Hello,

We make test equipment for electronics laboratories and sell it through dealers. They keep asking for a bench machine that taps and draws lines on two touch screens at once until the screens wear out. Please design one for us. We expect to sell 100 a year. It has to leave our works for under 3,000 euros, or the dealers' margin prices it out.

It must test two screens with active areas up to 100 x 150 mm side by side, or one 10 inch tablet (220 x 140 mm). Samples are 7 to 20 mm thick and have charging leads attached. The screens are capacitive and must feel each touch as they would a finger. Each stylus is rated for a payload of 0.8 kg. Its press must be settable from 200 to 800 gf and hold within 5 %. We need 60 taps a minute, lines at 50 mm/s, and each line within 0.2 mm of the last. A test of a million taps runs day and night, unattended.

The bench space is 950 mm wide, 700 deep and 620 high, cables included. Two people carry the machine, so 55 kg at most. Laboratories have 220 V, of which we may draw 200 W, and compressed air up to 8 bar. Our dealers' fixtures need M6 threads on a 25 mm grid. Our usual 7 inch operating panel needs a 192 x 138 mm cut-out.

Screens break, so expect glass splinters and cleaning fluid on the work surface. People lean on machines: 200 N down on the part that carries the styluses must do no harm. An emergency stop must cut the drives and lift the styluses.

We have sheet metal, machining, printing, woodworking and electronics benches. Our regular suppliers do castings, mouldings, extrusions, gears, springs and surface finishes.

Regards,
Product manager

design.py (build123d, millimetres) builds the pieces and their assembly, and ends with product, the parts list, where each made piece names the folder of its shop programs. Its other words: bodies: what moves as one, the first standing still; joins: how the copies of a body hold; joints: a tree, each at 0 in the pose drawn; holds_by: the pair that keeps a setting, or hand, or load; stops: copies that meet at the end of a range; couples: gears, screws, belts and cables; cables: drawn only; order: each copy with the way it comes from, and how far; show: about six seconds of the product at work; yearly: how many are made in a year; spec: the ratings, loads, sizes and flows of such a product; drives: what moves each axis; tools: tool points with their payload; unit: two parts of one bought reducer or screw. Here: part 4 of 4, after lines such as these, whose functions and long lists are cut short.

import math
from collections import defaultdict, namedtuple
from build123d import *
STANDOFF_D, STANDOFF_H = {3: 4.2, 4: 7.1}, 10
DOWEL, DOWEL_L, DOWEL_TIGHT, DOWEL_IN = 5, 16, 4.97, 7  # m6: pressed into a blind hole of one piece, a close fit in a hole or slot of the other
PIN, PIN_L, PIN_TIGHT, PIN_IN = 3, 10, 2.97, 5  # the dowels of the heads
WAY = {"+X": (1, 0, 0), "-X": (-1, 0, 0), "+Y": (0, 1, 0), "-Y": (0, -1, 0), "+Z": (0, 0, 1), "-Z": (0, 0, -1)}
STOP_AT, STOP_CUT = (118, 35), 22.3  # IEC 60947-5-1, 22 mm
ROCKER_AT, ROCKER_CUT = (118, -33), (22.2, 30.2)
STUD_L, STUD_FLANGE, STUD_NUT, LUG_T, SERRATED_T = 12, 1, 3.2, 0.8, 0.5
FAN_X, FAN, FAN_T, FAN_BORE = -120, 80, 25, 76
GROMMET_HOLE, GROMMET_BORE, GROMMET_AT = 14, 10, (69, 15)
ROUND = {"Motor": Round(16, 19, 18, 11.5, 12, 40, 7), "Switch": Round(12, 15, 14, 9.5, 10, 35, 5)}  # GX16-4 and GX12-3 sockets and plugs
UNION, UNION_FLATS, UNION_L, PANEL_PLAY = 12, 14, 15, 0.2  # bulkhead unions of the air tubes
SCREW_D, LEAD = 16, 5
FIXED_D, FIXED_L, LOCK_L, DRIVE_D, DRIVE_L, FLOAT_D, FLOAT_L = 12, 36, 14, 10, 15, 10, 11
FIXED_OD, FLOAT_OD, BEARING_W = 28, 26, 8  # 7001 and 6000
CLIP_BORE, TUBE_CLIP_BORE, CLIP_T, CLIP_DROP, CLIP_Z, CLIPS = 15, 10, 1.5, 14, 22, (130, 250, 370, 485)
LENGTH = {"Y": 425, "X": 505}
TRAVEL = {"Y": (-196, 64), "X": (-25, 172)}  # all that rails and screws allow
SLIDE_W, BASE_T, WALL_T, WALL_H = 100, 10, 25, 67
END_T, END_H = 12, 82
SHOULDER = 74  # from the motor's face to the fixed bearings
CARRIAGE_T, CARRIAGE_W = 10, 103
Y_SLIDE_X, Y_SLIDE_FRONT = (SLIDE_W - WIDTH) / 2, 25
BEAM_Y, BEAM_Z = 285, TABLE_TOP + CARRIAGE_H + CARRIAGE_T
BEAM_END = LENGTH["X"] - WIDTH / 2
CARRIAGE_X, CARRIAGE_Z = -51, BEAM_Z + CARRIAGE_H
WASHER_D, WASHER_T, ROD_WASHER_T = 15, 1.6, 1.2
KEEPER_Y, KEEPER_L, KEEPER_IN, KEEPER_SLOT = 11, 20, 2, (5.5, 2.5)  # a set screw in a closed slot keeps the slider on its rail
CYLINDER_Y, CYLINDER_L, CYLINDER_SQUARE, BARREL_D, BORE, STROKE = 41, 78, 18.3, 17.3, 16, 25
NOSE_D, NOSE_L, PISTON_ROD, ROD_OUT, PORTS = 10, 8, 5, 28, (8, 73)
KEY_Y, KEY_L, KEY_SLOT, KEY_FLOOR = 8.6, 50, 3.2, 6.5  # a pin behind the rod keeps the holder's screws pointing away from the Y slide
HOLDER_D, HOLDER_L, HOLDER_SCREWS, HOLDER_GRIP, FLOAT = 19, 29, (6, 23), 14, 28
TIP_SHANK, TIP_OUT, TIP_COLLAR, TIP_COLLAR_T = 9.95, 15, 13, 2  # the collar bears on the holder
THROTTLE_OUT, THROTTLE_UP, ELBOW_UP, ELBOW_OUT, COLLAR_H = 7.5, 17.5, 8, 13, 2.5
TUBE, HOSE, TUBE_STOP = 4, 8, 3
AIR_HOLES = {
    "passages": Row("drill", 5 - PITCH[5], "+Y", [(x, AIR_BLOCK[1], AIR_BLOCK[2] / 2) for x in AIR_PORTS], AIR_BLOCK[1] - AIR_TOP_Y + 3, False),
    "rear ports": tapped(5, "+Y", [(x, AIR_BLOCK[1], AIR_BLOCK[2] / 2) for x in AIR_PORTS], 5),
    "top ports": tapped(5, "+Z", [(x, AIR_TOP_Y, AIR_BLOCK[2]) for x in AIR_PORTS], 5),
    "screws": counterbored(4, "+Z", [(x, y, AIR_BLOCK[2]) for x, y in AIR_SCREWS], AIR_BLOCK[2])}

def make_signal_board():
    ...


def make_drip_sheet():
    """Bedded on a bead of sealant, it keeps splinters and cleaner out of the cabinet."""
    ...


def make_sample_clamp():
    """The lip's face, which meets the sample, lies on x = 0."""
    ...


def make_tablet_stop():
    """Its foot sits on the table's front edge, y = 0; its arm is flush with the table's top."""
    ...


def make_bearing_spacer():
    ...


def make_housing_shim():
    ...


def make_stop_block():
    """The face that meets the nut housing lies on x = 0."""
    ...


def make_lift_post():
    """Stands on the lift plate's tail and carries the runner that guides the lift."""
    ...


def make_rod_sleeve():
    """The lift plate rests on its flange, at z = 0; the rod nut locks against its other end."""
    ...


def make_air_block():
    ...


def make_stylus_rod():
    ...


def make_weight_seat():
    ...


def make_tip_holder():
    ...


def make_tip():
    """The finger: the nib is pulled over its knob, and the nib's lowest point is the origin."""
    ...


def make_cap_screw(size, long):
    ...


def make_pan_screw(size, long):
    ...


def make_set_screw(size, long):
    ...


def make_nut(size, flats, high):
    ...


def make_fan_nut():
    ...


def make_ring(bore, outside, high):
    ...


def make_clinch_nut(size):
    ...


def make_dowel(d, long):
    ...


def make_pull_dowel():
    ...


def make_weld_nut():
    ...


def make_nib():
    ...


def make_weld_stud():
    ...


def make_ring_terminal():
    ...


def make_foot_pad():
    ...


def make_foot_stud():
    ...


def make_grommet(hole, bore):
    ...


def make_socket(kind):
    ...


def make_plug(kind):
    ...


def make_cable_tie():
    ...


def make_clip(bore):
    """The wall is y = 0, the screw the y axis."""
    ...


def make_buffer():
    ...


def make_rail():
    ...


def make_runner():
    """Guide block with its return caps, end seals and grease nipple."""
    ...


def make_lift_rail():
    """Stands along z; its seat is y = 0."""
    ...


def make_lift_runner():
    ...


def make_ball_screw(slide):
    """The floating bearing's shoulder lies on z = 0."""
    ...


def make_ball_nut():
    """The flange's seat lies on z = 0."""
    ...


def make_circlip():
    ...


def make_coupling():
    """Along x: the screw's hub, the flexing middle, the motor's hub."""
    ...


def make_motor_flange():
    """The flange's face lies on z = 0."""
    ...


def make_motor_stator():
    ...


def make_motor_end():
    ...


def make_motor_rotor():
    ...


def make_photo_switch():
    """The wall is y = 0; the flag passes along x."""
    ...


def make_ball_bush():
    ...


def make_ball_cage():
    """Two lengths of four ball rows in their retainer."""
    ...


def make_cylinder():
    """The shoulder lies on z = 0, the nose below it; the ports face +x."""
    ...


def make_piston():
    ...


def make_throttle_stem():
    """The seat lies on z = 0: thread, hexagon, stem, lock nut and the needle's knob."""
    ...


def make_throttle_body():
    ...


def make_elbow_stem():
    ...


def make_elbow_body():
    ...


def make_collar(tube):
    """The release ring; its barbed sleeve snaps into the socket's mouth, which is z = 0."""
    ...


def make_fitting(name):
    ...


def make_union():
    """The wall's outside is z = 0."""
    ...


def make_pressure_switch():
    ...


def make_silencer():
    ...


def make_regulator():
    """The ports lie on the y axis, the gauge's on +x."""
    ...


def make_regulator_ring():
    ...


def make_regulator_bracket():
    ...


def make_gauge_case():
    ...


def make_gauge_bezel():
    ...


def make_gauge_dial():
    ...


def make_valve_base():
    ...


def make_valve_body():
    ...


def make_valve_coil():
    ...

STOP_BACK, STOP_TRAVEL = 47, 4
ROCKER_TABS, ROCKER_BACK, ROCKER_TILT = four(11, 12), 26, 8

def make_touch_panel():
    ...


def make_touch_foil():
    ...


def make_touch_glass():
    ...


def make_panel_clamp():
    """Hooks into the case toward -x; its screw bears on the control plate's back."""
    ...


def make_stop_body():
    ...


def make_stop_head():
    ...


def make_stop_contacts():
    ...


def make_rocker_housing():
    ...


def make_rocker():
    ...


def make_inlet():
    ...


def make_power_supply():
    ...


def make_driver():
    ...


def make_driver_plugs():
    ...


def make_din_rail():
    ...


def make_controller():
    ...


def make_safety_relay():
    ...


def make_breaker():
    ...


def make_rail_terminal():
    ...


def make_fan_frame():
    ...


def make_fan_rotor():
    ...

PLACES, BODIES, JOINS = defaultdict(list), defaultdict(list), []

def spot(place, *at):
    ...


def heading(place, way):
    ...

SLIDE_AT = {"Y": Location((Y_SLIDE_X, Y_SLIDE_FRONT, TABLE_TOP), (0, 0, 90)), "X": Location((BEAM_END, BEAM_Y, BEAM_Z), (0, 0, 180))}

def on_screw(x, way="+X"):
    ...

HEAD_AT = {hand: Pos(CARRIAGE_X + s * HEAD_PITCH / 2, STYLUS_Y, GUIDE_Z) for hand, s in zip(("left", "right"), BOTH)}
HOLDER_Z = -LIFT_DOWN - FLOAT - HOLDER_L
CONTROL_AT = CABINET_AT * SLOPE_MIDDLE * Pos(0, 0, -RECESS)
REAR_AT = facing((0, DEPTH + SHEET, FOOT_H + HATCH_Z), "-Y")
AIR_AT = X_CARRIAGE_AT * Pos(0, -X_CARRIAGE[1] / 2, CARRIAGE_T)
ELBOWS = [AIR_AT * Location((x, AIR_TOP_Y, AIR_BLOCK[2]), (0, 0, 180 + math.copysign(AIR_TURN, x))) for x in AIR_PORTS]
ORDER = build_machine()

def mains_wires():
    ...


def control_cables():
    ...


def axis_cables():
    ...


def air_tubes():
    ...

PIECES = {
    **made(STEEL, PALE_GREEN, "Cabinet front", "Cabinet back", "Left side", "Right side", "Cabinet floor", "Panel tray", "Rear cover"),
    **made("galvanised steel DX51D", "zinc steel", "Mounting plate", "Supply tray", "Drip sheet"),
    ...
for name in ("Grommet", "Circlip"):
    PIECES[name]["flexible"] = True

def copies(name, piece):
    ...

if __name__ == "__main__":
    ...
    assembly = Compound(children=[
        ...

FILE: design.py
        *copies("Air block", make_air_block()),  # Air block
        *copies("Weight seat", make_weight_seat()),  # Weight seat
        *copies("Tip holder", make_tip_holder()),  # Tip holder
        *copies("Bearing spacer", make_bearing_spacer()),  # Bearing spacer
        *copies("Stylus rod", make_stylus_rod()),  # Stylus rod
        *copies("Sample clamp", make_sample_clamp()),  # Sample clamp
        *copies("Tablet stop", make_tablet_stop()),  # Tablet stop
        *copies("Tip", make_tip()),  # Tip
        *copies("Signal board", make_signal_board()),  # Signal board
        *copies("Drip sheet", make_drip_sheet()),  # Drip sheet
        *copies("Housing shim", make_housing_shim()),  # Housing shim
        *copies("Stop block", make_stop_block()),  # Stop block
        *copies("Lift post", make_lift_post()),  # Lift post
        *copies("Rod sleeve", make_rod_sleeve()),  # Rod sleeve
        *copies("Cap screw M6x12", make_cap_screw(6, 12)),  # Cap screw M6x12
        *copies("Cap screw M6x16", make_cap_screw(6, 16)),  # Cap screw M6x16
        *copies("Cap screw M5x16", make_cap_screw(5, 16)),  # Cap screw M5x16
        *copies("Cap screw M4x16", make_cap_screw(4, 16)),  # Cap screw M4x16
        *copies("Cap screw M5x20", make_cap_screw(5, 20)),  # Cap screw M5x20
        *copies("Cap screw M4x12", make_cap_screw(4, 12)),  # Cap screw M4x12
        *copies("Cap screw M5x30", make_cap_screw(5, 30)),  # Cap screw M5x30
        *copies("Cap screw M3x10", make_cap_screw(3, 10)),  # Cap screw M3x10
        *copies("Cap screw M4x10", make_cap_screw(4, 10)),  # Cap screw M4x10
        *copies("Cap screw M4x20", make_cap_screw(4, 20)),  # Cap screw M4x20
        *copies("Cap screw M5x25", make_cap_screw(5, 25)),  # Cap screw M5x25
        *copies("Cap screw M5x12", make_cap_screw(5, 12)),  # Cap screw M5x12
        *copies("Cap screw M3x8", make_cap_screw(3, 8)),  # Cap screw M3x8
        *copies("Pan screw M4x6", make_pan_screw(4, 6)),  # Pan screw M4x6
        *copies("Pan screw M4x8", make_pan_screw(4, 8)),  # Pan screw M4x8
        *copies("Pan screw M3x6", make_pan_screw(3, 6)),  # Pan screw M3x6
        *copies("Pan screw M5x8", make_pan_screw(5, 8)),  # Pan screw M5x8
        *copies("Pan screw M4x35", make_pan_screw(4, 35)),  # Pan screw M4x35
        *copies("Clinch nut M4", make_clinch_nut(4)),  # Clinch nut M4
        *copies("Clinch nut M5", make_clinch_nut(5)),  # Clinch nut M5
        *copies("Clinch nut M6", make_clinch_nut(6)),  # Clinch nut M6
        *copies("Standoff M3", make_ring(3, STANDOFF_D[3], STANDOFF_H)),  # Standoff M3
        *copies("Standoff M4", make_ring(4, STANDOFF_D[4], STANDOFF_H)),  # Standoff M4
        *copies("Set screw M4x10", make_set_screw(4, 10)),  # Set screw M4x10
        *copies("Set screw M5x20", make_set_screw(5, KEEPER_L)),  # Set screw M5x20
        *copies("Dowel", make_dowel(DOWEL, DOWEL_L)),  # Dowel
        *copies("Pull dowel", make_pull_dowel()),  # Pull dowel
        *copies("Head pin", make_dowel(PIN, PIN_L)),  # Head pin
        *copies("Key pin", make_dowel(PIN, KEY_L)),  # Key pin
        *copies("Rod washer", make_ring(5.3, WASHER_D, ROD_WASHER_T)),  # Rod washer
        *copies("Nib", make_nib()),  # Nib
        *copies("Nut M4", make_nut(4, 7, 3.2)),  # Nut M4
        *copies("Fan nut", make_fan_nut()),  # Fan nut
        *copies("Rod nut", make_nut(PISTON_ROD, 8, 2.5)),  # Rod nut
        *copies("Foot nut", make_nut(10, 16, 5)),  # Foot nut
        *copies("Buffer", make_buffer()),  # Buffer
        *copies("Floating bearing inner", make_ring(FLOAT_D, 15.1, BEARING_W)),  # Floating bearing inner
        *copies("Floating bearing outer", make_ring(15.7, FLOAT_OD, BEARING_W)),  # Floating bearing outer
        *copies("Fixed bearing inner", make_ring(FIXED_D, 17.1, BEARING_W)),  # Fixed bearing inner
        *copies("Fixed bearing outer", make_ring(17.7, FIXED_OD, BEARING_W)),  # Fixed bearing outer
        *copies("Lock nut", make_nut(FIXED_D, 17, 8)),  # Lock nut
        *copies("Circlip", make_circlip()),  # Circlip
        *copies("Clamp washer", make_ring(6.4, WASHER_D, WASHER_T)),  # Clamp washer
        *copies("Weld nut", make_weld_nut()),  # Weld nut
        *copies("Earth stud", make_weld_stud()),  # Earth stud
        *copies("Lock washer", make_ring(4.3, 8, SERRATED_T)),  # Lock washer
        *copies("Ring terminal", make_ring_terminal()),  # Ring terminal
        *copies("Foot stud", make_foot_stud()),  # Foot stud
        *copies("Foot pad", make_foot_pad()),  # Foot pad
        *copies("Grommet", make_grommet(GROMMET_HOLE, GROMMET_BORE)),  # Grommet
        *copies("Motor socket", make_socket("Motor")),  # Motor socket
        *copies("Motor socket nut", make_nut(ROUND["Motor"].thread, ROUND["Motor"].flats, 2)),  # Motor socket nut
        *copies("Motor plug", make_plug("Motor")),  # Motor plug
        *copies("Switch socket", make_socket("Switch")),  # Switch socket
        *copies("Switch socket nut", make_nut(ROUND["Switch"].thread, ROUND["Switch"].flats, 2)),  # Switch socket nut
        *copies("Switch plug", make_plug("Switch")),  # Switch plug
        *copies("Union", make_union()),  # Union
        *copies("Union collar", make_collar(TUBE)),  # Union collar
        *copies("Union nut", make_nut(UNION, UNION_FLATS, 4)),  # Union nut
        *copies("Loom clip", make_clip(CLIP_BORE)),  # Loom clip
        *copies("Tube clip", make_clip(TUBE_CLIP_BORE)),  # Tube clip
        *copies("Cable tie", make_cable_tie()),  # Cable tie
        *copies("Rail", make_rail()),  # Rail
        *copies("Runner", make_runner()),  # Runner
        *copies("Y ball screw", make_ball_screw("Y")),  # Y ball screw
        *copies("Y ball nut", make_ball_nut()),  # Y ball nut
        *copies("X ball screw", make_ball_screw("X")),  # X ball screw
        *copies("X ball nut", make_ball_nut()),  # X ball nut
        *copies("Coupling", make_coupling()),  # Coupling
        *copies("Motor flange", make_motor_flange()),  # Motor flange
        *copies("Motor stator", make_motor_stator()),  # Motor stator
        *copies("Motor end", make_motor_end()),  # Motor end
        *copies("Motor rotor", make_motor_rotor()),  # Motor rotor
        *copies("Photo switch", make_photo_switch()),  # Photo switch
        *copies("Ball bush", make_ball_bush()),  # Ball bush
        *copies("Ball cage", make_ball_cage()),  # Ball cage
        *copies("Lift rail", make_lift_rail()),  # Lift rail
        *copies("Lift runner", make_lift_runner()),  # Lift runner
        *copies("Cylinder", make_cylinder()),  # Cylinder
        *copies("Piston", make_piston()),  # Piston
        *copies("Nose nut", make_nut(NOSE_D, 14, 4)),  # Nose nut
        *copies("Throttle stem", make_throttle_stem()),  # Throttle stem
        *copies("Throttle body", make_throttle_body()),  # Throttle body
        *copies("Throttle collar", make_collar(TUBE)),  # Throttle collar
        *copies("Elbow stem", make_elbow_stem()),  # Elbow stem
        *copies("Elbow body", make_elbow_body()),  # Elbow body
        *copies("Elbow collar", make_collar(TUBE)),  # Elbow collar
        *copies("Block fitting", make_fitting("Block fitting")),  # Block fitting
        *copies("Block fitting collar", make_collar(TUBE)),  # Block fitting collar
        *copies("Valve fitting", make_fitting("Valve fitting")),  # Valve fitting
        *copies("Valve fitting collar", make_collar(TUBE)),  # Valve fitting collar
        *copies("Hose fitting", make_fitting("Hose fitting")),  # Hose fitting
        *copies("Hose fitting collar", make_collar(HOSE)),  # Hose fitting collar
        *copies("Silencer", make_silencer()),  # Silencer
        *copies("Pressure switch", make_pressure_switch()),  # Pressure switch
        *copies("Regulator", make_regulator()),  # Regulator
        *copies("Regulator ring", make_regulator_ring()),  # Regulator ring
        *copies("Regulator bracket", make_regulator_bracket()),  # Regulator bracket
        *copies("Gauge case", make_gauge_case()),  # Gauge case
        *copies("Gauge bezel", make_gauge_bezel()),  # Gauge bezel
        *copies("Gauge dial", make_gauge_dial()),  # Gauge dial
        *copies("Valve base", make_valve_base()),  # Valve base
        *copies("Valve body", make_valve_body()),  # Valve body
        *copies("Valve coil", make_valve_coil()),  # Valve coil
        *copies("Touch panel", make_touch_panel()),  # Touch panel
        *copies("Touch foil", make_touch_foil()),  # Touch foil
        *copies("Touch glass", make_touch_glass()),  # Touch glass
        *copies("Panel clamp", make_panel_clamp()),  # Panel clamp
        *copies("Stop body", make_stop_body()),  # Stop body
        *copies("Stop head", make_stop_head()),  # Stop head
        *copies("Stop nut", make_ring(22, 29, 6)),  # Stop nut
        *copies("Stop contacts", make_stop_contacts()),  # Stop contacts
        *copies("Rocker housing", make_rocker_housing()),  # Rocker housing
        *copies("Rocker", make_rocker()),  # Rocker
        *copies("Inlet", make_inlet()),  # Inlet
        *copies("Power supply", make_power_supply()),  # Power supply
        *copies("Driver", make_driver()),  # Driver
        *copies("Driver plugs", make_driver_plugs()),  # Driver plugs
        *copies("DIN rail", make_din_rail()),  # DIN rail
        *copies("Controller", make_controller()),  # Controller
        *copies("Safety relay", make_safety_relay()),  # Safety relay
        *copies("Breaker", make_breaker()),  # Breaker
        *copies("Rail terminal", make_rail_terminal()),  # Rail terminal
        *copies("Fan frame", make_fan_frame()),  # Fan frame
        *copies("Fan rotor", make_fan_rotor()),  # Fan rotor
    ])

SCREW_AT = {slide: list((SLIDE_AT[slide] * on_screw(LENGTH[slide] - SHOULDER)).position) for slide in LENGTH}
TIP_AT = {hand: list(spot(at, 0, 0, HOLDER_Z - TIP_OUT)) for hand, at in HEAD_AT.items()}
BOTH_DOWN, BOTH_UP = {"z1": -STROKE, "z2": -STROKE}, {"z1": 0, "z2": 0}

product = {
    "name": "Tablet click and scribing test machine",
    "yearly": 100,
    "pieces": PIECES,
    "bodies": BODIES,
    "joins": JOINS,
    "joints": [
        {"name": "y", "type": "slide", "on": "frame", "moves": "beam", "at": [Y_SLIDE_X, BEAM_Y, BEAM_Z - CARRIAGE_T], "axis": [0, 1, 0], "range": TRAVEL["Y"]},
        {"name": "y screw", "type": "hinge", "on": "frame", "moves": "y screw", "at": SCREW_AT["Y"], "axis": [0, 1, 0]},
        {"name": "x", "type": "slide", "on": "beam", "moves": "carriage", "at": [CARRIAGE_X, BEAM_Y, CARRIAGE_Z], "axis": [1, 0, 0], "range": TRAVEL["X"]},
        {"name": "x screw", "type": "hinge", "on": "beam", "moves": "x screw", "at": SCREW_AT["X"], "axis": [1, 0, 0]},
        *[{"name": f"z{k}", "type": "slide", "on": "carriage", "moves": hand + " lift", "at": list(at.position), "axis": [0, 0, 1], "range": [-STROKE, 0]} for k, (hand, at) in enumerate(HEAD_AT.items(), 1)],
        # Once the tip has landed the rod floats in its bush, and only its own 155 g and its weights press on the screen.
        # The tip comes down to 6 above the table; for thinner samples the seat is set higher on the rod.
        *[{"name": hand + " float", "type": "slide", "on": hand + " lift", "moves": hand + " stylus", "at": list(at.position), "axis": [0, 0, 1], "range": [0, FLOAT], "holds_by": "load"}
          for hand, at in HEAD_AT.items()],
        {"name": "stop", "type": "slide", "on": "frame", "moves": "stop button", "at": list(spot(CONTROL_AT, *STOP_AT)), "axis": list(heading(CONTROL_AT, "-Z")), "range": [0, STOP_TRAVEL]},
        {"name": "power", "type": "hinge", "on": "frame", "moves": "rocker", "at": list(spot(CONTROL_AT, *ROCKER_AT)), "axis": [1, 0, 0], "range": [0, 2 * ROCKER_TILT]},
        {"name": "fan", "type": "hinge", "on": "frame", "moves": "fan", "at": list(spot(REAR_AT, FAN_X, 0, FAN_T / 2)), "axis": [0, 1, 0]},
    ],
    "stops": [stop for k, hand in enumerate(HEAD_AT, 1) for stop in (
        {"joint": f"z{k}", "at": 0, "between": [f"Piston-{k}", f"Cylinder-{k}"]},
        {"joint": f"z{k}", "at": -STROKE, "between": [f"Piston-{k}", f"Cylinder-{k}"]},
        {"joint": hand + " float", "at": 0, "between": [f"Weight seat-{k}", f"Ball bush-{k}"]},
        {"joint": hand + " float", "at": FLOAT, "between": [f"Tip holder-{k}", f"Lift plate-{k}"]})],
    "couples": [{"follows": slide.lower() + " screw", "drive": slide.lower(), "ratio": -360 / LEAD, "between": [f"{slide} ball screw-1", f"{slide} ball nut-1"], "unit": True} for slide in LENGTH],
    "drives": [
        # 0.62 N m at 600 rpm on 24 V, and 2.2 N m at a stand, through a lead of 5 at 90 per cent.
        *[{"joint": slide.lower(), "by": [f"Motor stator-{k}", f"Motor rotor-{k}"], "rated": 700, "peak": 2400, "speed": 50} for k, slide in enumerate(LENGTH, 1)],
        # The rod side of the piston at 4 and at 6 bar.
        *[{"joint": f"z{k}", "by": [f"Cylinder-{k}", f"Piston-{k}"], "rated": 69, "peak": 104, "speed": 100} for k in (1, 2)]],

    "tools": [{"on": f"Nib-{k}", "at": TIP_AT[hand], "payload_kg": 0.8} for k, hand in enumerate(HEAD_AT, 1)],
    # 220 V AC, 1.1 A: inlet with its T3.15 A fuse, rail terminals, two-pole rocker, two-pole breaker, supply (brown, blue).
    #   Earth (green): the inlet to a floor stud of its own; supply, rear cover, table and control plate to two more.
    #   The nibs reach earth through metal that touches: brass tip, side screws, rod, guides and table.
    # 24 V DC, 8.8 A, from the supply to the signal board (red), which has three fuses and a coded plug for each cable.
    # 24 V controls, 0.9 A, fuse T1.6 A: touch panel (0.35 A, red), fan (0.1 A, red and black), photo switches (0.1 A, black, each by a
    #   GX12 plug), safety relay (0.1 A, yellow) and controller (0.25 A, grey eleven-core with its inputs and outputs).
    # 24 V drives, 4.2 A, fuse T5 A, through the safety relay's 6 A contacts (red): both drivers (2 A each, red). They charge through
    #   4.7 ohms (5.4 A at most), which a relay on the board bridges after a short delay.
    # 24 V valves, 0.2 A, from the drives' rail by a fuse T0.5 A: both valve coils (black). With air on, dead valves lift the heads.
    # Stop button (yellow): each contact lies in one channel of the safety relay, which watches its own contacts, tells the controller,
    #   and closes again only on a reset from the touch panel.
    # Pressure switch (black), to a controller input: under 3 bar, X and Y halt and the count stops. The heads rise on 1.2 bar.
    # Motors, 3 A a phase: black four-core from their drivers (4.2 A peak), each by a GX16 plug; step and direction come from the controller (grey).
    # Air, 4 bar: regulator, red hose, valve bank, four tubes by the wall's unions and the loom to the air block, and on to the throttles.
    "cables": [*mains_wires(), *control_cables(), *axis_cables(), *air_tubes()],
    "order": ORDER,  # screws of the slides and heads take medium thread locker, but for those that are set by hand
    "show": [
        {"move": {"x": 90, "y": -20}, "seconds": 1.9, "steady": True},
        *[{"move": move, "seconds": 0.38} for move in (BOTH_DOWN, BOTH_UP, BOTH_DOWN, BOTH_UP, BOTH_DOWN)],
        {"move": {"y": -55}, "seconds": 0.7, "steady": True},
        {"move": {"x": 108}, "seconds": 0.4, "steady": True},
        {"move": {"x": 90, "y": -20}, "seconds": 0.8, "steady": True},
        {"move": BOTH_UP, "seconds": 0.38},
        {"move": {"x": 0, "y": 0}, "seconds": 1.9, "steady": True}],
    "spec": {
        "grams": 45000,
        "volts": 220, "watts": 200,
        "mates": [["Table-1", "M6"]],
        "loads": [{"in": "Air block-1", "bar": 8},
                  {"on": "End plate-2", "newtons": 200, "way": WAY["-Z"], "at": [BEAM_END - END_T / 2, BEAM_Y, BEAM_Z + BASE_T + END_H]}],  # a hand leans on the beam
        "flows": [{"of": "air", "bar": 6, "in": list(spot(AIR_AT * Pos(port), 0, 1, 0)), "out": list(spot(elbow, 0, 7, ELBOW_UP)), "bore": 1.5}
                  for port, elbow in zip(AIR_HOLES["rear ports"].at, ELBOWS)]},
}
